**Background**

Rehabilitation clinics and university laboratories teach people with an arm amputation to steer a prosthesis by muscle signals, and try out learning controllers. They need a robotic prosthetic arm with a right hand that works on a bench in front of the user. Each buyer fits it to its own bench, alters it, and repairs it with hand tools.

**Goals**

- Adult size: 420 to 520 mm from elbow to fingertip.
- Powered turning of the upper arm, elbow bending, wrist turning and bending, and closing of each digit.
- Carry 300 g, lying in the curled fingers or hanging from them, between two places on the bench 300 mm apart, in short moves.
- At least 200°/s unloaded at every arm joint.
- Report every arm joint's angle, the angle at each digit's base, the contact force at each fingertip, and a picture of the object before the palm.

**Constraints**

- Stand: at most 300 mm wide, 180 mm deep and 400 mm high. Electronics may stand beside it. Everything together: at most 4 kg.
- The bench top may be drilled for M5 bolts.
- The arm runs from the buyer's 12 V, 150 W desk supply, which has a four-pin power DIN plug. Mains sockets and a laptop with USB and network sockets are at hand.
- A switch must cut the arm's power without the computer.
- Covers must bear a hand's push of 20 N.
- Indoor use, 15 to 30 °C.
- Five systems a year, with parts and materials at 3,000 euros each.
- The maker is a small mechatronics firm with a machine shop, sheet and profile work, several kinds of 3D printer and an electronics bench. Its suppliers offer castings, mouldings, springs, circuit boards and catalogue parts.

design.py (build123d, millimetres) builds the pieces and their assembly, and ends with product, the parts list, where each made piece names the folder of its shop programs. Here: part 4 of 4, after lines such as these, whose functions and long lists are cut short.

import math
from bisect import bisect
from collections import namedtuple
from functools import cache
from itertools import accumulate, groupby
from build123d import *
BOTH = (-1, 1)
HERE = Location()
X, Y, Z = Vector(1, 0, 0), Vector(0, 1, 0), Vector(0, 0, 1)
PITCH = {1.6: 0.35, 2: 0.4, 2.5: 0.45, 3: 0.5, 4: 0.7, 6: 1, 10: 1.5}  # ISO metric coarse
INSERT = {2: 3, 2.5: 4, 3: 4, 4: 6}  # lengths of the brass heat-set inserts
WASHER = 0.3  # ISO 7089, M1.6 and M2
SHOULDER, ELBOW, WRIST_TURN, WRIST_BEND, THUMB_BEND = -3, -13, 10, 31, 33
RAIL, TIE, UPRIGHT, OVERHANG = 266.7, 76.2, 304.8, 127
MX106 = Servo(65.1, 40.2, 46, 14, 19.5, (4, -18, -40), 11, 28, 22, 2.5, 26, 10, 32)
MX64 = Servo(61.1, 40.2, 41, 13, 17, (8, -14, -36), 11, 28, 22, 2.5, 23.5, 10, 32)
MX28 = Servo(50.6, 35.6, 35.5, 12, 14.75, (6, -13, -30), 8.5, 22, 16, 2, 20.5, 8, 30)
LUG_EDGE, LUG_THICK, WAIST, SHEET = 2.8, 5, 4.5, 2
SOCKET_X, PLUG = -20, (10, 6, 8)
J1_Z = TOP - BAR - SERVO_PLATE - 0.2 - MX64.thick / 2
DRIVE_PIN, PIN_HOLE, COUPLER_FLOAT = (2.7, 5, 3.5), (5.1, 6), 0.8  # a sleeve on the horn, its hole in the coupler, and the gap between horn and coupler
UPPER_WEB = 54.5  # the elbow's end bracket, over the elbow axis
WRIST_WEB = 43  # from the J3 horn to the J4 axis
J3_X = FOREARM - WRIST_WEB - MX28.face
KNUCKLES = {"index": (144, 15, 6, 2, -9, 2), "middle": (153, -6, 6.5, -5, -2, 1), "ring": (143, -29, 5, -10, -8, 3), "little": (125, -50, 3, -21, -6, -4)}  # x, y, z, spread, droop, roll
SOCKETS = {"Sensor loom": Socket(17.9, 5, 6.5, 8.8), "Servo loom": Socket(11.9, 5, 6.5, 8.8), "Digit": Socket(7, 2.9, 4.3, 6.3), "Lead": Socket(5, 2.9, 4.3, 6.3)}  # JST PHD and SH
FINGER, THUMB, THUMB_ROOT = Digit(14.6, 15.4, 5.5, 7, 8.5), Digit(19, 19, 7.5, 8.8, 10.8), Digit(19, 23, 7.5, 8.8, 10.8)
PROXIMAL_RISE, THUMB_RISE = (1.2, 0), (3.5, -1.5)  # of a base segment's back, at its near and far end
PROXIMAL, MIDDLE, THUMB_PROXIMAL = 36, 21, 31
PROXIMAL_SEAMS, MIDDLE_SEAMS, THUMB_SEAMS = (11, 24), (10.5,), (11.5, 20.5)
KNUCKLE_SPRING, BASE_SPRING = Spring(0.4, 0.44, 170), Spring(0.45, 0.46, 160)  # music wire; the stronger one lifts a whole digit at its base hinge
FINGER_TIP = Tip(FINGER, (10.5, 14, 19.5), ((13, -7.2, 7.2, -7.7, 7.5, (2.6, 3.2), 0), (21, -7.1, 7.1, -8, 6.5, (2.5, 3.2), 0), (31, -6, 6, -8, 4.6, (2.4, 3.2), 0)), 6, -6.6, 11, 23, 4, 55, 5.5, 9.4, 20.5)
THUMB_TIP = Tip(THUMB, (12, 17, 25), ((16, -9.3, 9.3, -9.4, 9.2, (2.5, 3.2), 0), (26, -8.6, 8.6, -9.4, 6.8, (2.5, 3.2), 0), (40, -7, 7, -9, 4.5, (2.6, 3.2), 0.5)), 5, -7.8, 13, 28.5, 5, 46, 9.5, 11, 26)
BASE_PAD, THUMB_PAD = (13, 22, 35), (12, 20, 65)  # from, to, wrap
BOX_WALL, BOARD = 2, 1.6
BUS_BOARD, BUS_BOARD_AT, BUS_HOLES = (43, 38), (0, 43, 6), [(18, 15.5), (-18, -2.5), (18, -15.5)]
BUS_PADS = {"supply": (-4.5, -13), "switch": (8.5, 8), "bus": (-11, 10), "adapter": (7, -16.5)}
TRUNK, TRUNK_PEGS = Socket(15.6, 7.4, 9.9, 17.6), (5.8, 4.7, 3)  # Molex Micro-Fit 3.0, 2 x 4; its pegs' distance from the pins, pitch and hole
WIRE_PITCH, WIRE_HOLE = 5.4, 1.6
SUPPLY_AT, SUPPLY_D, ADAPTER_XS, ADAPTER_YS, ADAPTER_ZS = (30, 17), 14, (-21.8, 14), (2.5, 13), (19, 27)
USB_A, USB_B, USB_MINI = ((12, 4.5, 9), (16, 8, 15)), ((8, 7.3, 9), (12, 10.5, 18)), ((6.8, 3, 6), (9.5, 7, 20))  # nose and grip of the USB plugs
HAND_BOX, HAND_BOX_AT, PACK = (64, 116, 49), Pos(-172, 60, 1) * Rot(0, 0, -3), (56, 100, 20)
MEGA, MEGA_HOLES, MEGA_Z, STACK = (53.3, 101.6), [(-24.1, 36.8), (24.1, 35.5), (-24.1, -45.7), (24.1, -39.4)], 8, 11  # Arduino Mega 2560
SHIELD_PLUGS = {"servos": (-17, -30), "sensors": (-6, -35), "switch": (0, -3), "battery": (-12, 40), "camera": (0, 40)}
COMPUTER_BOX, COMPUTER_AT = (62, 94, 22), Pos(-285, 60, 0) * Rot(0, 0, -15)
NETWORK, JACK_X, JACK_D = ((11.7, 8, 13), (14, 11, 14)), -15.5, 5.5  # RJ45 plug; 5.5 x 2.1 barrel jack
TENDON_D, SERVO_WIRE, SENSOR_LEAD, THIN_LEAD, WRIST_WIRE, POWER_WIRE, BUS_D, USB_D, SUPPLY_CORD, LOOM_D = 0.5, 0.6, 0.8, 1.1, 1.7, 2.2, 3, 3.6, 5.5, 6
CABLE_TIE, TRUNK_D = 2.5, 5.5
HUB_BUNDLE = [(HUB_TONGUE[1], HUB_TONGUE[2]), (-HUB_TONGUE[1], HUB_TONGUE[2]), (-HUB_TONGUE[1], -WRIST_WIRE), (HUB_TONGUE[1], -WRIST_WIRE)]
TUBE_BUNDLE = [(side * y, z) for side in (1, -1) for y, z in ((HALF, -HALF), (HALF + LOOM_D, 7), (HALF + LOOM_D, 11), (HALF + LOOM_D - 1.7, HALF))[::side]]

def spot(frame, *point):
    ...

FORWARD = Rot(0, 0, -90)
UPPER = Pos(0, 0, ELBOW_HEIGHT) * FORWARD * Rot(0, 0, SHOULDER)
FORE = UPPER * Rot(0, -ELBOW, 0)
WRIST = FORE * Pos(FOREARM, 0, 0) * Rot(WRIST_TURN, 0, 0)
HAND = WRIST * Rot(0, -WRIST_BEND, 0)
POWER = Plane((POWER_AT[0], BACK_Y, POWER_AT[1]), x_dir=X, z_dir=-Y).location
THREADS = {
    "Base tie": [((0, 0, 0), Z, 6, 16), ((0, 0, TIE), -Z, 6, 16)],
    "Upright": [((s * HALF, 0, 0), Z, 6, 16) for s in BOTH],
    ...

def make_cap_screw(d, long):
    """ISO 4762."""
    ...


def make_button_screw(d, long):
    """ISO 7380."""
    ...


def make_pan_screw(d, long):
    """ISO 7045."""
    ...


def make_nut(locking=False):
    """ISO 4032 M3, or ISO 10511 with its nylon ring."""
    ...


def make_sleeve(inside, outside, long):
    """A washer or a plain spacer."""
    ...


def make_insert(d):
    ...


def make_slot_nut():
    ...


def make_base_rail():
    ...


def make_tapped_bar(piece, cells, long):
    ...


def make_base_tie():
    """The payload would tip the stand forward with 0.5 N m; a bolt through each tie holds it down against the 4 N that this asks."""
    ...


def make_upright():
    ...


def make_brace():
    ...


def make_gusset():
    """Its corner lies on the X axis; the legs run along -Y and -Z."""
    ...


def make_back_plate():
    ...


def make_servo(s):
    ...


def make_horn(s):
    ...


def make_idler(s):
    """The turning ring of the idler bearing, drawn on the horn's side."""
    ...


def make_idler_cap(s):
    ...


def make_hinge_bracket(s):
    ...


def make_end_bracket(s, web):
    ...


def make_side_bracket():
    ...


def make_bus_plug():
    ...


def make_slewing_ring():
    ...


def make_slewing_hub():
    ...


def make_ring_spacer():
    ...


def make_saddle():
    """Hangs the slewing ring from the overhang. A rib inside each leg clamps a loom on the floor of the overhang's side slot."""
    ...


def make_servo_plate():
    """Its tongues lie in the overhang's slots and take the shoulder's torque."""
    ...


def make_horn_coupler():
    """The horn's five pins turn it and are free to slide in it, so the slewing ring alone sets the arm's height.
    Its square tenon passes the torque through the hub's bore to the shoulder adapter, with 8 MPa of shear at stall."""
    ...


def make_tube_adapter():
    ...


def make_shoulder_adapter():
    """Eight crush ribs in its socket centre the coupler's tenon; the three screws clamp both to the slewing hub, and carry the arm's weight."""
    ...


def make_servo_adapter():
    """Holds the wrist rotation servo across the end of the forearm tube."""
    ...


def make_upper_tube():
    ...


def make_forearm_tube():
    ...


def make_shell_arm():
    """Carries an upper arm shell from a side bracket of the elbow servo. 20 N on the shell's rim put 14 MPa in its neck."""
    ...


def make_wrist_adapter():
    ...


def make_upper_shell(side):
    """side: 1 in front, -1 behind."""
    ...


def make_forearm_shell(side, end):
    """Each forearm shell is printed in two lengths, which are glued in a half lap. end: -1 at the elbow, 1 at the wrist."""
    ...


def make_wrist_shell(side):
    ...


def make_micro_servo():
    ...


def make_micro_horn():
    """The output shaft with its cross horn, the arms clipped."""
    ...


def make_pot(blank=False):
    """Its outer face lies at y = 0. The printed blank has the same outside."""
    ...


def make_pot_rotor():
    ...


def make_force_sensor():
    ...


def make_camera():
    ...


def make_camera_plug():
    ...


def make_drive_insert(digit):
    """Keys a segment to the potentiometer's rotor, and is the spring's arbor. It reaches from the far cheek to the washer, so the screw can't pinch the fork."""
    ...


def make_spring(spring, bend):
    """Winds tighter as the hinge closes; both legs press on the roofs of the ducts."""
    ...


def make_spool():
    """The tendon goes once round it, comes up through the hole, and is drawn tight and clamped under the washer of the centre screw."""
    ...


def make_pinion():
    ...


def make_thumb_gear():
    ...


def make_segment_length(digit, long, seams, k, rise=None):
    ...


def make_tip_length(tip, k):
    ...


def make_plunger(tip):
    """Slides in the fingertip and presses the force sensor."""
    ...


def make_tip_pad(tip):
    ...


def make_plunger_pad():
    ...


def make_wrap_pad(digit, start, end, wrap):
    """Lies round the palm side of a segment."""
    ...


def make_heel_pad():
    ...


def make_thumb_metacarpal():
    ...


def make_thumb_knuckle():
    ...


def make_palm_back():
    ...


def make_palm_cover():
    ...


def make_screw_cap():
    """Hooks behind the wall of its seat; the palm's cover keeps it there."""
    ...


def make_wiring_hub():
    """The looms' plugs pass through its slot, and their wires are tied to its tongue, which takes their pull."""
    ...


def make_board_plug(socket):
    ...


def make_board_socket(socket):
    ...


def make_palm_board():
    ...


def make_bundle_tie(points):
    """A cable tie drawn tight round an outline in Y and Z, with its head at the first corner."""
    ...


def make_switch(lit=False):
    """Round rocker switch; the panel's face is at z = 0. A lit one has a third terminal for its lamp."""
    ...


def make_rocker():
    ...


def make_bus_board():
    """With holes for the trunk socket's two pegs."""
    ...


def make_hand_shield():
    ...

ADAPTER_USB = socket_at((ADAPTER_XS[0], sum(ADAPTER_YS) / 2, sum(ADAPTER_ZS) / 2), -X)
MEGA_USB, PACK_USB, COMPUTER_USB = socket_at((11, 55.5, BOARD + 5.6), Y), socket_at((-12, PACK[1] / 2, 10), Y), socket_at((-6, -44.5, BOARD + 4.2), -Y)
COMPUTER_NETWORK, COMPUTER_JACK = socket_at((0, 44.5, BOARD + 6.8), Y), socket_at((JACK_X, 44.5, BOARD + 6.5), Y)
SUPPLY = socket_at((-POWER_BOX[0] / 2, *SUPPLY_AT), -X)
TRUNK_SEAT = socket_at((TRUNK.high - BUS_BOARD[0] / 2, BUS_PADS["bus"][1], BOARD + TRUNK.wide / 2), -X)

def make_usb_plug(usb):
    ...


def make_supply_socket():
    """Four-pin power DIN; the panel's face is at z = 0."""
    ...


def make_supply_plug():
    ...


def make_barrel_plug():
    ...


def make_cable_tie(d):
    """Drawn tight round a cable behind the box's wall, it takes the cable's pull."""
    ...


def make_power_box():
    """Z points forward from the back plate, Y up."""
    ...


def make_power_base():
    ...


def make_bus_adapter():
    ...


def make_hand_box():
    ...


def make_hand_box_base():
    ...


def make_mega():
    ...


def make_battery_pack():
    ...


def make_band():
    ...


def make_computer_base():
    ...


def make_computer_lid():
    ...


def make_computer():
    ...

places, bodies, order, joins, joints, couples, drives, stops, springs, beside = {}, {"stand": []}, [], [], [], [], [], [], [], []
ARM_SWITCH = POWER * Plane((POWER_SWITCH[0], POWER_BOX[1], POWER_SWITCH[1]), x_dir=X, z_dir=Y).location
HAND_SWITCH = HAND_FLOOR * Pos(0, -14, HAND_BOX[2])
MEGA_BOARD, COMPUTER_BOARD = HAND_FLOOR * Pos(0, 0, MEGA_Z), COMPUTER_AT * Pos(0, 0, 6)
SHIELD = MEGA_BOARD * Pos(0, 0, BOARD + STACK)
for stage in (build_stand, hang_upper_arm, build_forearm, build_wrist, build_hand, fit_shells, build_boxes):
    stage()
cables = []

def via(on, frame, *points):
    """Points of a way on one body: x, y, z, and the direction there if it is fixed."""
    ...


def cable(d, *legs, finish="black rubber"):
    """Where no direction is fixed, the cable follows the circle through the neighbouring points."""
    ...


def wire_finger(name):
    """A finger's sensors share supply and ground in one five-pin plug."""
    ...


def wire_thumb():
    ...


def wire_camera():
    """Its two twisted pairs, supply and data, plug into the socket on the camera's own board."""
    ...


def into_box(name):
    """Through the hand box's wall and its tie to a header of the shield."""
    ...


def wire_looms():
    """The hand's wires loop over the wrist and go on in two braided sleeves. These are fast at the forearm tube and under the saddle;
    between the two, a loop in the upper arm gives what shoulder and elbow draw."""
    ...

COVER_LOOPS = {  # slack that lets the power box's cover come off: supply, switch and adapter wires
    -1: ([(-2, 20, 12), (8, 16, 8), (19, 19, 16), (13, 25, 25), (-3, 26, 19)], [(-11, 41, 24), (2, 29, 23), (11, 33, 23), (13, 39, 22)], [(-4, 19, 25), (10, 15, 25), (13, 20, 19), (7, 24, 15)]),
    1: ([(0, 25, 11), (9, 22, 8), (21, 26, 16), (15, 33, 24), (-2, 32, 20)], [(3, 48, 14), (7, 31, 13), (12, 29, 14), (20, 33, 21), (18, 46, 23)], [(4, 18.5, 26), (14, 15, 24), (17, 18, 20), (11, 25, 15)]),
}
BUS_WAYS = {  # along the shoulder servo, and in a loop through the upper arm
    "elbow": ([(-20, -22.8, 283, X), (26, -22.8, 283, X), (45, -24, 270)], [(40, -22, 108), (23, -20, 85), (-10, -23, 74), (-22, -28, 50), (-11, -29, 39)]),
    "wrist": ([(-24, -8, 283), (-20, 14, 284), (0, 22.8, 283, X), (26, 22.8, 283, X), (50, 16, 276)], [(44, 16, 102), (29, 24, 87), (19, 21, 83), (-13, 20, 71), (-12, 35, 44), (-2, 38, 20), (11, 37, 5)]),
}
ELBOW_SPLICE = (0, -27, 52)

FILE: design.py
def wire_bus():
    """One sleeve carries three leads of 3 x 0.5 mm2, each from its own fuse. The shoulder's and the elbow's are spliced to two plugs each, which share the current.
    The third feeds the two wrist servos, with a slack loop for the wrist in the forearm."""
    face = lambda s: s.wide / 2 - WAIST + PLUG[1] / 2
    beside_case = lambda s: s.wide / 2 - WAIST + 2
    j1, j2, end = beside_case(MX64), beside_case(MX106), PLUG[0] / 2
    board, fan = POWER * Pos(*BUS_BOARD_AT), via("stand", HERE, (-30, 42, 266, (0.3, -0.7, 0.8)))
    cable(TRUNK_D, via("stand", board * TRUNK_SEAT, (0, 0, TRUNK.mated, Z)), via("stand", POWER, (-46, 63, 13), (-46, 80, 23), (-27, 85, 37)),
          via("stand", HERE, (-44, 52, 114), (-38, 62, 155), (-36, 58, 235)), fan)
    for side, behind in ((-1, ()), (1, ((-26, -3, 273), (-14, 17, 278)))):
        cable(BUS_D, fan, via("stand", FORWARD, *behind, (-4, side * j1, J1_Z, X), (-SOCKET_X - end, side * j1, J1_Z, X)))
    lead = lambda name: fan + via("stand", FORWARD, *BUS_WAYS[name][0]) + via("upper arm", UPPER, *BUS_WAYS[name][1])
    splice = via("upper arm", UPPER, (*ELBOW_SPLICE, Z))
    cable(BUS_D, lead("elbow"), splice)
    for side in BOTH:
        cable(BUS_D, splice, via("upper arm", UPPER, (side * 9, -20, 65), (side * 16, -10, 61), (side * j2, 0, 46, -Z), (side * j2, 0, end - SOCKET_X, -Z)))
    cable(BUS_D, lead("wrist"), via("forearm", FORE, (25, 34, 1), (48, 24, 0), (66, 11, 0), (89, 4, 0), (112, 11, 0), (135, 21, -6), (152, 23, -15), (J3_X, face(MX28), SOCKET_X, (1, -0.8, 0))))
    cable(BUS_D, via("forearm", FORE, (J3_X, -face(MX28), SOCKET_X, (-0.7, -1, 0.3)), (150, -24, -16), (145, -26, -4), (153, -24, 7), (168, -14, 14)), via("wrist", WRIST, (-42, 0, 19), (-30, 0, 21), (SOCKET_X, 0, face(MX28), (1, 0, -1))))
    pad = lambda name, dx=0, dy=0: via("stand", board, (BUS_PADS[name][0] + dx, BUS_PADS[name][1] + dy, BOARD, -Z))
    for side, colour in zip(BOTH, ("black", "red")):
        inlet, switched, data = (via("stand", POWER, *loop) for loop in COVER_LOOPS[side])
        cable(POWER_WIRE, via("stand", POWER * SUPPLY, (-side * 3, 0, -10, -Z)), inlet, pad("supply", dy=side * WIRE_PITCH / 2), finish=f"{colour} rubber")
        cable(POWER_WIRE, via("stand", ARM_SWITCH, (side * 4, 0, -20, -Z)), switched, pad("switch", dx=side * WIRE_PITCH / 2), finish="red rubber")
        cable(THIN_LEAD, via("stand", POWER, (-8 + side * 2, ADAPTER_YS[1], 24, Y)), data, pad("adapter", dx=side * 2))
    cable(THIN_LEAD, via("stand", ARM_SWITCH, (0, 0, -20, -Z)), via("stand", POWER, (-11, 48.5, 15.5), (-8, 39, 19)), via("stand", POWER * SUPPLY, (0, 3, -10, Z)))  # the lamp's return


def wire_boxes():
    out = lambda at, usb, sense: via("stand", at, (0, 0, usb[1][2] + 5, Z * sense))
    table = USB_D / 2
    for side in BOTH:
        cable(WRIST_WIRE, via("stand", HAND_SWITCH, (side * 4, 2.4, -18, Y), (side * 8, 22, -22), (side * 9, 33, -14), (side * 6, 23, -6), (side * 3, 12, -15)), via("stand", SHIELD, (side * WIRE_PITCH / 2, SHIELD_PLUGS["switch"][1], BOARD, -Z)), finish="red rubber")
    cable(USB_D, out(HAND_BOX_AT * PACK_USB, USB_A, 1), via("stand", HAND_BOX_AT, (-22, 100, 12), (-38, 116, 30), (-26, 92, 52)), into_box("battery"))
    cable(USB_D, out(MEGA_BOARD * MEGA_USB, USB_B, 1), via("stand", HAND_BOX_AT, (17, 95, 23), (29, 84, 5), (32, 45, 2), (32, -40, 1), (26, -59, 1)),
          via("stand", HERE, (-196, -14, table), (-223, -40, table), (-268, -44, table), (-308, -26, 5)), out(COMPUTER_BOARD * COMPUTER_USB, USB_A, -1))
    # These leave over the table's back edge, to the two mains adapters and the operator's laptop.
    cable(USB_D, via("stand", COMPUTER_BOARD * COMPUTER_JACK, (0, 0, 20, Z)), via("stand", COMPUTER_AT, (JACK_X, 125, table, Y)))
    cable(SUPPLY_CORD, out(COMPUTER_BOARD * COMPUTER_NETWORK, NETWORK, 1), via("stand", COMPUTER_AT, (-6, 130, SUPPLY_CORD / 2, Y)), finish="grey rubber")
    cable(SUPPLY_CORD, via("stand", POWER * SUPPLY, (0, 0, 42, Z)), via("stand", HERE, (-134, 119, 52), (-132, 125, 51), (-157, 176, 23), (-150, 205, SUPPLY_CORD / 2)))
    cable(USB_D, out(POWER * ADAPTER_USB, USB_MINI, 1), via("stand", POWER, (-66, 20, 28), (-74, 48, 24), (-57, 60, 14), (-38, 36, -12)), via("stand", HERE, (-80, 150, 12), (-80, 190, table)), finish="grey rubber")
    cable(USB_D, via("stand", HERE, (-120, 200, table), (-148, 165, 25)), into_box("camera"))


for finger in KNUCKLES:
    wire_finger(finger)
for stage in (wire_camera, wire_thumb, wire_looms, wire_bus, wire_boxes):
    stage()


# ======== Pieces

WHITE, DARK, BLUE, PALE = "#ecebe2 plastic", "#2e3033 plastic", "#9dbde6 plastic", "#cfcdca plastic"
PRINTED = {
    WHITE: ["Saddle", "Horn coupler", "Shoulder adapter", "Tube adapter", "Upper tube", "Forearm tube", "Wrist adapter", "Upper shell front", "Upper shell rear",
            "Forearm top rear", "Forearm top front", "Forearm bottom rear", "Forearm bottom front", "Wrist shell left", "Wrist shell right",
            "Palm back", "Palm cover", "Thumb screw cap", "Wiring hub", "Spool", "Pinion", "Thumb gear", "Thumb metacarpal", "Thumb knuckle",
            "Base pivot", "Base body", "Base fork", "Middle pivot", "Middle fork", "Thumb pivot", "Thumb body", "Thumb fork",
            *[f"{kind} {part}" for kind in ("Finger", "Thumb") for part in ("end pivot", "tip lock", "tip body", "tip cap", "plunger", "insert")]],
    DARK: ["Servo plate", "Servo adapter", "Shell arm"],
    BLUE: ["Sensor blank", "Hand box", "Hand box base", "Computer case", "Computer case lid"],
    PALE: ["Power box", "Power box base"],
}
MADE = [("PLA", finish, names) for finish, names in PRINTED.items()] + [
    ("aluminium 6063-T6", "aluminium", ["Base rail", "Base tie", "Upright", "Overhang", "Brace"]),
    ("aluminium 6061-T6", "aluminium", ["Back plate", "Ring spacer"]),
    ("rubber CR", "black rubber", ["Finger tip pad", "Thumb tip pad", "Plunger pad", "Finger pad", "Thumb pad", "Heel pad"]),
    ("spring steel", "steel", ["Base spring", "Knuckle spring", "Thumb tip spring"]),
    ("FR4", "green plastic", ["Bus board", "Hand shield", "Palm board"]),
]
# What is bought: its name, then (piece, finish, material, grams) for each of its parts
BOUGHT = {
    "Dynamixel MX-64T bus servo 12 V 4.1 A, 200:1, 12-bit encoder": [("Shoulder servo", "black plastic", "PA6-GF30", 116), ("Shoulder horn", "steel", "steel", 10)],
    "Dynamixel MX-106T bus servo 12 V 5.2 A, 225:1, 12-bit encoder": [("Elbow servo", "black plastic", "PA6-GF30", 143), ("Elbow horn", "steel", "steel", 10)],
    "Dynamixel MX-28T bus servo 12 V 1.4 A, 193:1, 12-bit encoder": [("Wrist servo", "black plastic", "PA6-GF30", 66), ("Wrist horn", "steel", "steel", 6)],
    "Hitec HS-35HD micro servo 4.8 V 0.4 A": [("Micro servo", "black plastic", "ABS", 4.3), ("Micro servo horn", "white plastic", "PA6", 0.2)],
    "idler bearing set HN05-I101": [("Elbow idler cap", "black plastic", "acetal (POM)", 1), ("Elbow idler", "aluminium", "aluminium", 5)],
    "idler bearing set HN07-I101": [("Wrist idler cap", "black plastic", "acetal (POM)", 0.5), ("Wrist idler", "aluminium", "aluminium", 3)],
    "plain slewing ring bearing PRT-02-20": [("Slewing ring", "aluminium", "aluminium", 45), ("Slewing hub", "dark grey plastic", "acetal (POM)", 50)],
    "servo hinge frame FR05-H101": [("Elbow hinge bracket", "black paint", "aluminium", 15)],
    "servo hinge frame FR07-H101": [("Wrist hinge bracket", "black paint", "aluminium", 11)],
    "servo end frame FR05-S102": [("Elbow end bracket", "aluminium", "aluminium", 8)],
    "servo end frame FR07-S102": [("Wrist end bracket", "black paint", "aluminium", 5)],
    "servo side frame FR05-S101": [("Side bracket", "black paint", "aluminium", 8)],
    "gusseted corner bracket for 10-series profile": [("Gusset", "aluminium", "aluminium", 80)],
    "slide-in T-nut M6 for 10-series profile": [("Slot nut", "blackened steel", "steel", 2.4)],
    "keyed 3-pin plug of the bus cable": [("Bus plug", "#d8ccb4 plastic", "PA6", 0.5)],
    "board socket Molex Micro-Fit 3.0, 2 x 4, 7 A": [("Trunk socket", "black plastic", "PA6", 1.5)],
    "latched crimp plug Molex Micro-Fit 3.0, 2 x 4, 7 A": [("Trunk plug", "black plastic", "PA6", 1.5)],
    "keyed board socket JST PHD 2 x 8, 3 A": [("Sensor loom socket", "#efe8d8 plastic", "PA6", 0.8)],
    "keyed crimp plug JST PHD 2 x 8, 3 A": [("Sensor loom plug", "#efe8d8 plastic", "PA6", 0.7)],
    "keyed board socket JST PHD 2 x 5, 3 A": [("Servo loom socket", "#efe8d8 plastic", "PA6", 0.5)],
    "keyed crimp plug JST PHD 2 x 5, 3 A": [("Servo loom plug", "#efe8d8 plastic", "PA6", 0.5)],
    "keyed board socket JST SH 5-pin, 1 A": [("Digit socket", "#efe8d8 plastic", "PA6", 0.1)],
    "keyed crimp plug JST SH 5-pin, 1 A": [("Digit plug", "white plastic", "PA6", 0.1)],
    "keyed board socket JST SH 3-pin, 1 A": [("Lead socket", "#efe8d8 plastic", "PA6", 0.1)],
    "keyed crimp plug JST SH 3-pin, 1 A": [("Lead plug", "white plastic", "PA6", 0.1)],
    "rotary position sensor Bourns 3382, 10 kilohm": [("Potentiometer", "#38478f plastic", "PA6", 0.3), ("Potentiometer rotor", "grey plastic", "PA6", 0.1)],
    "force sensing resistor FSR 400 short": [("Force sensor", "dark grey plastic", "PET", 0.1)],
    "USB camera module 5 V 0.5 W": [("Camera", "black plastic", "FR4", 1.5)],
    "in-line 4-pin plug and socket of the camera lead": [("Camera plug", "#efe8d8 plastic", "PA6", 0.6)],
    "USB to TTL servo bus adapter 5 V 0.2 W": [("Bus adapter", "black plastic", "ABS", 9)],
    "round lit rocker switch 12 V 20 A": [("Arm switch", "black plastic", "PA6", 5), ("Arm switch rocker", "#e8f0ff plastic", "PC", 1)],
    "round rocker switch 12 V 10 A": [("Hand switch", "black plastic", "PA6", 5), ("Hand switch rocker", "black plastic", "PA6", 1)],
    "Arduino Mega 2560 board 5 V 0.5 W": [("Hand controller", "#1a6f86 plastic", "FR4", 37)],
    "BeagleBone Black computer board 5 V 2 W": [("Computer", "black plastic", "FR4", 40)],
    "USB battery pack 5 V 3 A, with protection and thermistor": [("Battery pack", "black plastic", "ABS", 180)],
    "panel socket, four-pin power DIN 15 A": [("Supply socket", "black plastic", "PA6", 3)],
    "knurled ring nut M14 x 1": [("Ring nut", "nickel", "brass", 1.3)],
    "barrel plug 5.5 x 2.1 of the 5 V 2 A plug-top supply": [("Barrel plug", "black plastic", "PVC", 3)],
    "RJ45 plug, moulded on its cable": [("Network plug", "#4f9a6a plastic", "PVC", 3)],
    "cable tie 2.5 x 100": [("Loom tie", "black plastic", "PA6", 0.1)],
    "cable tie 2.5 x 60": [("Lead tie", "black plastic", "PA6", 0.1)],
    "cable tie 2.5 x 80": [("Hub tie", "black plastic", "PA6", 0.2)],
    "cable tie 2.5 x 160": [("Tube tie", "black plastic", "PA6", 0.4)],
    "four-pin power DIN plug of the 12 V 150 W desk supply": [("Supply plug", "black plastic", "PVC", 10)],
    "USB-A plug, moulded on its cable": [("USB-A plug", "black plastic", "PVC", 4)],
    "USB-B plug, moulded on its cable": [("USB-B plug", "black plastic", "PVC", 4)],
    "USB Mini-B plug, moulded on its cable": [("Mini USB plug", "grey plastic", "PVC", 2)],
    "nylon spacer 2.7 x 4.5 x 11": [("Board spacer", "white plastic", "PA6", 0.2)],
    "steel spacer 2.7 x 5 x 3.5": [("Drive sleeve", "stainless steel", "steel", 0.4)],
    "rubber band 5 x 1": [("Rubber band", "#5f9ea0 rubber", "rubber", 1.3)],
    "ISO7089 M1.6": [("Washer M1.6",)],
    "ISO7089 M2": [("Washer M2",)],
    "ISO4032 M3": [("Nut M3",)],
    "ISO10511 M3": [("Lock nut M3",)],
    **{f"INSERT M{d}x{long}": [(f"Insert M{d}",)] for d, long in INSERT.items()},
}
STANDARD = {"Cap": "ISO4762", "Button": "ISO7380", "Pan": "ISO7045"}

pieces = {name: {"folder": name.lower().replace(" ", "_"), "material": material, "finish": finish} for material, finish, names in MADE for name in names}
pieces |= {name: {"bought": unit, **dict(zip(("finish", "material", "grams"), facts))} for unit, parts in BOUGHT.items() for name, *facts in parts}
for name in [name for name in places if " screw M" in name]:
    kind, _, size = name.split()
    d, long = map(float, size[1:].split("x"))
    if kind in STANDARD:
        pieces[name] = {"bought": f"{STANDARD[kind]} {size}", "finish": "blackened steel" if d == 6 else "stainless steel"}
    else:
        pieces[name] = {"bought": f"thread-forming pan head screw {d:g} x {long:g}" + ", cut to length" * (long > 16), "finish": "stainless steel", "material": "steel",
                        "threads": [{"male": True, "d": d, "pitch": -PITCH[d], "from": [0, 0, 0], "to": [0, 0, -long]}]}
for name, holes in THREADS.items():
    pieces[name]["threads"] = [{"male": False, "d": d, "pitch": PITCH[d], "from": Vector(start), "to": Vector(start) + along * deep} for start, along, d, deep in holes]
pieces["Supply socket"]["threads"] = [{"male": True, "d": SUPPLY_D, "pitch": 1, "from": [0, 0, 0], "to": [0, 0, -10]}]
pieces["Ring nut"]["threads"] = [{"male": False, "d": SUPPLY_D, "pitch": 1, "from": [0, 0, 0], "to": [0, 0, 3]}]
for name in ("Base spring", "Knuckle spring", "Thumb tip spring"):
    pieces[name]["flexible"] = True


def copies(piece, shape):
    return [at * shape for at in places[piece]]


if __name__ == "__main__":
    assembly = Compound(children=[
        *copies("Base rail", make_base_rail()),  # Base rail
        *copies("Base tie", make_base_tie()),  # Base tie
        *copies("Upright", make_upright()),  # Upright
        *copies("Overhang", make_tapped_bar("Overhang", 2, OVERHANG)),  # Overhang
        *copies("Brace", make_brace()),  # Brace
        *copies("Gusset", make_gusset()),  # Gusset
        *copies("Back plate", make_back_plate()),  # Back plate
        *copies("Slot nut", make_slot_nut()),  # Slot nut
        *copies("Saddle", make_saddle()),  # Saddle
        *copies("Servo plate", make_servo_plate()),  # Servo plate
        *copies("Horn coupler", make_horn_coupler()),  # Horn coupler
        *copies("Drive sleeve", make_sleeve(*DRIVE_PIN)),  # Drive sleeve
        *copies("Ring spacer", make_ring_spacer()),  # Ring spacer
        *copies("Slewing ring", make_slewing_ring()),  # Slewing ring
        *copies("Slewing hub", make_slewing_hub()),  # Slewing hub
        *copies("Shoulder servo", make_servo(MX64)),  # Shoulder servo
        *copies("Shoulder horn", make_horn(MX64)),  # Shoulder horn
        *copies("Elbow servo", make_servo(MX106)),  # Elbow servo
        *copies("Elbow horn", make_horn(MX106)),  # Elbow horn
        *copies("Wrist servo", make_servo(MX28)),  # Wrist servo
        *copies("Wrist horn", make_horn(MX28)),  # Wrist horn
        *copies("Elbow idler", make_idler(MX106)),  # Elbow idler
        *copies("Elbow idler cap", make_idler_cap(MX106)),  # Elbow idler cap
        *copies("Wrist idler", make_idler(MX28)),  # Wrist idler
        *copies("Wrist idler cap", make_idler_cap(MX28)),  # Wrist idler cap
        *copies("Elbow hinge bracket", make_hinge_bracket(MX106)),  # Elbow hinge bracket
        *copies("Wrist hinge bracket", make_hinge_bracket(MX28)),  # Wrist hinge bracket
        *copies("Elbow end bracket", make_end_bracket(MX106, UPPER_WEB)),  # Elbow end bracket
        *copies("Wrist end bracket", make_end_bracket(MX28, WRIST_WEB)),  # Wrist end bracket
        *copies("Side bracket", make_side_bracket()),  # Side bracket
        *copies("Bus plug", make_bus_plug()),  # Bus plug
        *copies("Shoulder adapter", make_shoulder_adapter()),  # Shoulder adapter
        *copies("Tube adapter", make_tube_adapter()),  # Tube adapter
        *copies("Servo adapter", make_servo_adapter()),  # Servo adapter
        *copies("Upper tube", make_upper_tube()),  # Upper tube
        *copies("Forearm tube", make_forearm_tube()),  # Forearm tube
        *copies("Shell arm", make_shell_arm()),  # Shell arm
        *copies("Wrist adapter", make_wrist_adapter()),  # Wrist adapter
        *copies("Upper shell front", make_upper_shell(1)),  # Upper shell front
        *copies("Upper shell rear", make_upper_shell(-1)),  # Upper shell rear
        *copies("Forearm top rear", make_forearm_shell(1, -1)),  # Forearm top rear
        *copies("Forearm top front", make_forearm_shell(1, 1)),  # Forearm top front
        *copies("Forearm bottom rear", make_forearm_shell(-1, -1)),  # Forearm bottom rear
        *copies("Forearm bottom front", make_forearm_shell(-1, 1)),  # Forearm bottom front
        *copies("Wrist shell left", make_wrist_shell(1)),  # Wrist shell left
        *copies("Wrist shell right", make_wrist_shell(-1)),  # Wrist shell right
        *copies("Palm back", make_palm_back()),  # Palm back
        *copies("Palm cover", make_palm_cover()),  # Palm cover
        *copies("Thumb screw cap", make_screw_cap()),  # Thumb screw cap
        *copies("Wiring hub", make_wiring_hub()),  # Wiring hub
        *copies("Palm board", make_palm_board()),  # Palm board
        *copies("Sensor loom socket", make_board_socket(SOCKETS["Sensor loom"])),  # Sensor loom socket
        *copies("Sensor loom plug", make_board_plug(SOCKETS["Sensor loom"])),  # Sensor loom plug
        *copies("Servo loom socket", make_board_socket(SOCKETS["Servo loom"])),  # Servo loom socket
        *copies("Servo loom plug", make_board_plug(SOCKETS["Servo loom"])),  # Servo loom plug
        *copies("Digit socket", make_board_socket(SOCKETS["Digit"])),  # Digit socket
        *copies("Digit plug", make_board_plug(SOCKETS["Digit"])),  # Digit plug
        *copies("Lead socket", make_board_socket(SOCKETS["Lead"])),  # Lead socket
        *copies("Lead plug", make_board_plug(SOCKETS["Lead"])),  # Lead plug
        *copies("Hub tie", make_bundle_tie(HUB_BUNDLE)),  # Hub tie
        *copies("Tube tie", make_bundle_tie(TUBE_BUNDLE)),  # Tube tie
        *copies("Camera", make_camera()),  # Camera
        *copies("Camera plug", make_camera_plug()),  # Camera plug
        *copies("Micro servo", make_micro_servo()),  # Micro servo
        *copies("Micro servo horn", make_micro_horn()),  # Micro servo horn
        *copies("Spool", make_spool()),  # Spool
        *copies("Pinion", make_pinion()),  # Pinion
        *copies("Thumb gear", make_thumb_gear()),  # Thumb gear
        *copies("Thumb metacarpal", make_thumb_metacarpal()),  # Thumb metacarpal
        *copies("Thumb knuckle", make_thumb_knuckle()),  # Thumb knuckle
        *copies("Base pivot", make_segment_length(FINGER, PROXIMAL, PROXIMAL_SEAMS, 0, PROXIMAL_RISE)),  # Base pivot
        *copies("Base body", make_segment_length(FINGER, PROXIMAL, PROXIMAL_SEAMS, 1, PROXIMAL_RISE)),  # Base body
        *copies("Base fork", make_segment_length(FINGER, PROXIMAL, PROXIMAL_SEAMS, 2, PROXIMAL_RISE)),  # Base fork
        *copies("Middle pivot", make_segment_length(FINGER, MIDDLE, MIDDLE_SEAMS, 0)),  # Middle pivot
        *copies("Middle fork", make_segment_length(FINGER, MIDDLE, MIDDLE_SEAMS, 1)),  # Middle fork
        *copies("Thumb pivot", make_segment_length(THUMB_ROOT, THUMB_PROXIMAL, THUMB_SEAMS, 0, THUMB_RISE)),  # Thumb pivot
        *copies("Thumb body", make_segment_length(THUMB_ROOT, THUMB_PROXIMAL, THUMB_SEAMS, 1, THUMB_RISE)),  # Thumb body
        *copies("Thumb fork", make_segment_length(THUMB_ROOT, THUMB_PROXIMAL, THUMB_SEAMS, 2, THUMB_RISE)),  # Thumb fork
        *copies("Finger end pivot", make_tip_length(FINGER_TIP, 0)),  # Finger end pivot
        *copies("Finger tip lock", make_tip_length(FINGER_TIP, 1)),  # Finger tip lock
        *copies("Finger tip body", make_tip_length(FINGER_TIP, 2)),  # Finger tip body
        *copies("Finger tip cap", make_tip_length(FINGER_TIP, 3)),  # Finger tip cap
        *copies("Thumb end pivot", make_tip_length(THUMB_TIP, 0)),  # Thumb end pivot
        *copies("Thumb tip lock", make_tip_length(THUMB_TIP, 1)),  # Thumb tip lock
        *copies("Thumb tip body", make_tip_length(THUMB_TIP, 2)),  # Thumb tip body
        *copies("Thumb tip cap", make_tip_length(THUMB_TIP, 3)),  # Thumb tip cap
        *copies("Finger plunger", make_plunger(FINGER_TIP)),  # Finger plunger
        *copies("Thumb plunger", make_plunger(THUMB_TIP)),  # Thumb plunger
        *copies("Finger tip pad", make_tip_pad(FINGER_TIP)),  # Finger tip pad
        *copies("Thumb tip pad", make_tip_pad(THUMB_TIP)),  # Thumb tip pad
        *copies("Plunger pad", make_plunger_pad()),  # Plunger pad
        *copies("Finger pad", make_wrap_pad(FINGER, *BASE_PAD)),  # Finger pad
        *copies("Thumb pad", make_wrap_pad(THUMB_ROOT, *THUMB_PAD)),  # Thumb pad
        *copies("Heel pad", make_heel_pad()),  # Heel pad
        *copies("Finger insert", make_drive_insert(FINGER)),  # Finger insert
        *copies("Thumb insert", make_drive_insert(THUMB)),  # Thumb insert
        *copies("Base spring", make_spring(BASE_SPRING, 0)),  # Base spring
        *copies("Knuckle spring", make_spring(KNUCKLE_SPRING, 0)),  # Knuckle spring
        *copies("Thumb tip spring", make_spring(KNUCKLE_SPRING, THUMB_BEND)),  # Thumb tip spring
        *copies("Potentiometer", make_pot()),  # Potentiometer
        *copies("Potentiometer rotor", make_pot_rotor()),  # Potentiometer rotor
        *copies("Sensor blank", make_pot(blank=True)),  # Sensor blank
        *copies("Force sensor", make_force_sensor()),  # Force sensor
        *copies("Power box", make_power_box()),  # Power box
        *copies("Power box base", make_power_base()),  # Power box base
        *copies("Bus board", make_bus_board()),  # Bus board
        *copies("Trunk socket", make_board_socket(TRUNK)),  # Trunk socket
        *copies("Trunk plug", make_board_plug(TRUNK)),  # Trunk plug
        *copies("Bus adapter", make_bus_adapter()),  # Bus adapter
        *copies("Supply socket", make_supply_socket()),  # Supply socket
        *copies("Ring nut", make_sleeve(SUPPLY_D, 16.6, 3)),  # Ring nut
        *copies("Barrel plug", make_barrel_plug()),  # Barrel plug
        *copies("Network plug", make_usb_plug(NETWORK)),  # Network plug
        *copies("Loom tie", make_cable_tie(LOOM_D)),  # Loom tie
        *copies("Lead tie", make_cable_tie(USB_D)),  # Lead tie
        *copies("Supply plug", make_supply_plug()),  # Supply plug
        *copies("USB-A plug", make_usb_plug(USB_A)),  # USB-A plug
        *copies("USB-B plug", make_usb_plug(USB_B)),  # USB-B plug
        *copies("Mini USB plug", make_usb_plug(USB_MINI)),  # Mini USB plug
        *copies("Arm switch", make_switch(lit=True)),  # Arm switch
        *copies("Arm switch rocker", make_rocker()),  # Arm switch rocker
        *copies("Hand switch", make_switch()),  # Hand switch
        *copies("Hand switch rocker", make_rocker()),  # Hand switch rocker
        *copies("Hand box", make_hand_box()),  # Hand box
        *copies("Hand box base", make_hand_box_base()),  # Hand box base
        *copies("Hand controller", make_mega()),  # Hand controller
        *copies("Hand shield", make_hand_shield()),  # Hand shield
        *copies("Board spacer", make_sleeve(2.7, 4.5, STACK)),  # Board spacer
        *copies("Battery pack", make_battery_pack()),  # Battery pack
        *copies("Rubber band", make_band()),  # Rubber band
        *copies("Computer case", make_computer_base()),  # Computer case
        *copies("Computer case lid", make_computer_lid()),  # Computer case lid
        *copies("Computer", make_computer()),  # Computer
        *copies("Washer M1.6", make_sleeve(1.7, 4, WASHER)),  # Washer M1.6
        *copies("Washer M2", make_sleeve(2.2, 5, WASHER)),  # Washer M2
        *copies("Nut M3", make_nut()),  # Nut M3
        *copies("Lock nut M3", make_nut(locking=True)),  # Lock nut M3
        *copies("Insert M2", make_insert(2)),  # Insert M2
        *copies("Insert M2.5", make_insert(2.5)),  # Insert M2.5
        *copies("Insert M3", make_insert(3)),  # Insert M3
        *copies("Insert M4", make_insert(4)),  # Insert M4
        *copies("Button screw M3x8", make_button_screw(3, 8)),  # Button screw M3x8
        *copies("Button screw M3x12", make_button_screw(3, 12)),  # Button screw M3x12
        *copies("Button screw M3x30", make_button_screw(3, 30)),  # Button screw M3x30
        *copies("Button screw M3x35", make_button_screw(3, 35)),  # Button screw M3x35
        *copies("Button screw M6x10", make_button_screw(6, 10)),  # Button screw M6x10
        *copies("Button screw M6x12", make_button_screw(6, 12)),  # Button screw M6x12
        *copies("Cap screw M2x4", make_cap_screw(2, 4)),  # Cap screw M2x4
        *copies("Cap screw M2x8", make_cap_screw(2, 8)),  # Cap screw M2x8
        *copies("Cap screw M2x12", make_cap_screw(2, 12)),  # Cap screw M2x12
        *copies("Cap screw M2x20", make_cap_screw(2, 20)),  # Cap screw M2x20
        *copies("Cap screw M2x30", make_cap_screw(2, 30)),  # Cap screw M2x30
        *copies("Cap screw M2.5x4", make_cap_screw(2.5, 4)),  # Cap screw M2.5x4
        *copies("Cap screw M2.5x6", make_cap_screw(2.5, 6)),  # Cap screw M2.5x6
        *copies("Cap screw M2.5x10", make_cap_screw(2.5, 10)),  # Cap screw M2.5x10
        *copies("Cap screw M2.5x20", make_cap_screw(2.5, 20)),  # Cap screw M2.5x20
        *copies("Cap screw M3x12", make_cap_screw(3, 12)),  # Cap screw M3x12
        *copies("Cap screw M4x25", make_cap_screw(4, 25)),  # Cap screw M4x25
        *copies("Cap screw M4x35", make_cap_screw(4, 35)),  # Cap screw M4x35
        *copies("Pan screw M2x6", make_pan_screw(2, 6)),  # Pan screw M2x6
        *copies("Tapping screw M1.6x5", make_pan_screw(1.6, 5)),  # Tapping screw M1.6x5
        *copies("Tapping screw M1.6x6", make_pan_screw(1.6, 6)),  # Tapping screw M1.6x6
        *copies("Tapping screw M2x6", make_pan_screw(2, 6)),  # Tapping screw M2x6
        *copies("Tapping screw M2x10", make_pan_screw(2, 10)),  # Tapping screw M2x10
        *copies("Tapping screw M2x12", make_pan_screw(2, 12)),  # Tapping screw M2x12
        *copies("Tapping screw M2x16", make_pan_screw(2, 16)),  # Tapping screw M2x16
        *copies("Tapping screw M2x17.5", make_pan_screw(2, 17.5)),  # Tapping screw M2x17.5
        *copies("Tapping screw M2x18.5", make_pan_screw(2, 18.5)),  # Tapping screw M2x18.5
        *copies("Tapping screw M2x22", make_pan_screw(2, 22)),  # Tapping screw M2x22
    ])

    DIGITS = ("index", "middle", "ring", "little")
    grip = lambda curl, thumb, turn: {**{f"{name} curl": curl for name in DIGITS}, "thumb curl": thumb, "thumb rotation": turn}
    product = {
        "name": "Bento Arm with HANDi Hand",
        "yearly": 5,
        "pieces": pieces, "bodies": bodies, "joins": joins, "joints": joints, "stops": stops, "couples": couples, "springs": springs, "drives": drives,
        "tools": [{"on": "Palm back-1", "at": spot(HAND, 115, -10, -40), "payload_kg": 0.3}],  # the arm's rating, for a load that lies in the hand or hangs on it; a fingertip presses with 0.9 N at most
        # Rails and what they feed:
        #   12 V 12.5 A, desk supply, which limits its own current -> supply socket -> arm switch (it cuts all four drives) -> three fuses on the bus board -> trunk:
        #       4 A -> shoulder, 4.1 A at stall, on two 3 A plugs; 5 A -> elbow, 5.2 A, on two plugs; 3 A -> wrist rotation, 1.4 A -> wrist flexion, 1.4 A.
        #       Each servo holds its driver and encoder, and is set to cut out at 50 C, before the PLA on its case softens.
        #       None has a brake, so the forearm sinks to the table when the switch is off.
        #   5 V 3 A, battery pack -> 3 A fuse and hand switch on the shield -> servo loom -> palm board -> six micro servos, 0.4 A each at stall, on the Mega's pins D2 to D7.
        #   5 V 2 A, plug-top supply -> computer -> USB -> Mega -> sensor loom -> palm board -> nine potentiometers on A0 to A8, and five force sensors with 10 kilohm dividers on A9 to A13.
        #   5 V 0.5 A, the laptop's USB -> bus adapter (the data wire of all three leads) and, through the servo loom and the plug over the wrist, the palm's camera.
        "cables": cables,
        "order": order,
        "show": [
            {"move": {"shoulder": -35, "elbow": 2, "wrist rotation": -10, "wrist flexion": -16, **grip(5, 0, 45)}, "seconds": 1.3},
            {"move": grip(48, 25, 60), "seconds": 0.8},
            {"move": {"elbow": 30, "wrist flexion": -35}, "seconds": 0.8},
            {"move": {"shoulder": 55, "wrist rotation": 60}, "seconds": 1.3},
            {"move": {"elbow": 6, "wrist rotation": -10, "wrist flexion": -22}, "seconds": 0.9},
            {"move": grip(0, 0, 20), "seconds": 0.6},
            {"move": {"shoulder": 0, "elbow": 0, "wrist rotation": 0, "wrist flexion": 0, **grip(0, 0, 0)}, "seconds": 1.2},
        ],
        "stands": False,
        "mounted": ["Base rail-1", "Base rail-2", "Base tie-1", "Base tie-2"],  # bolted to the table through the ties, or held by G clamps on the rear rail; either goes with the table
        "beside": beside,
        "spec": {"grams": 3400, "volts": 12, "watts": 150},
    }
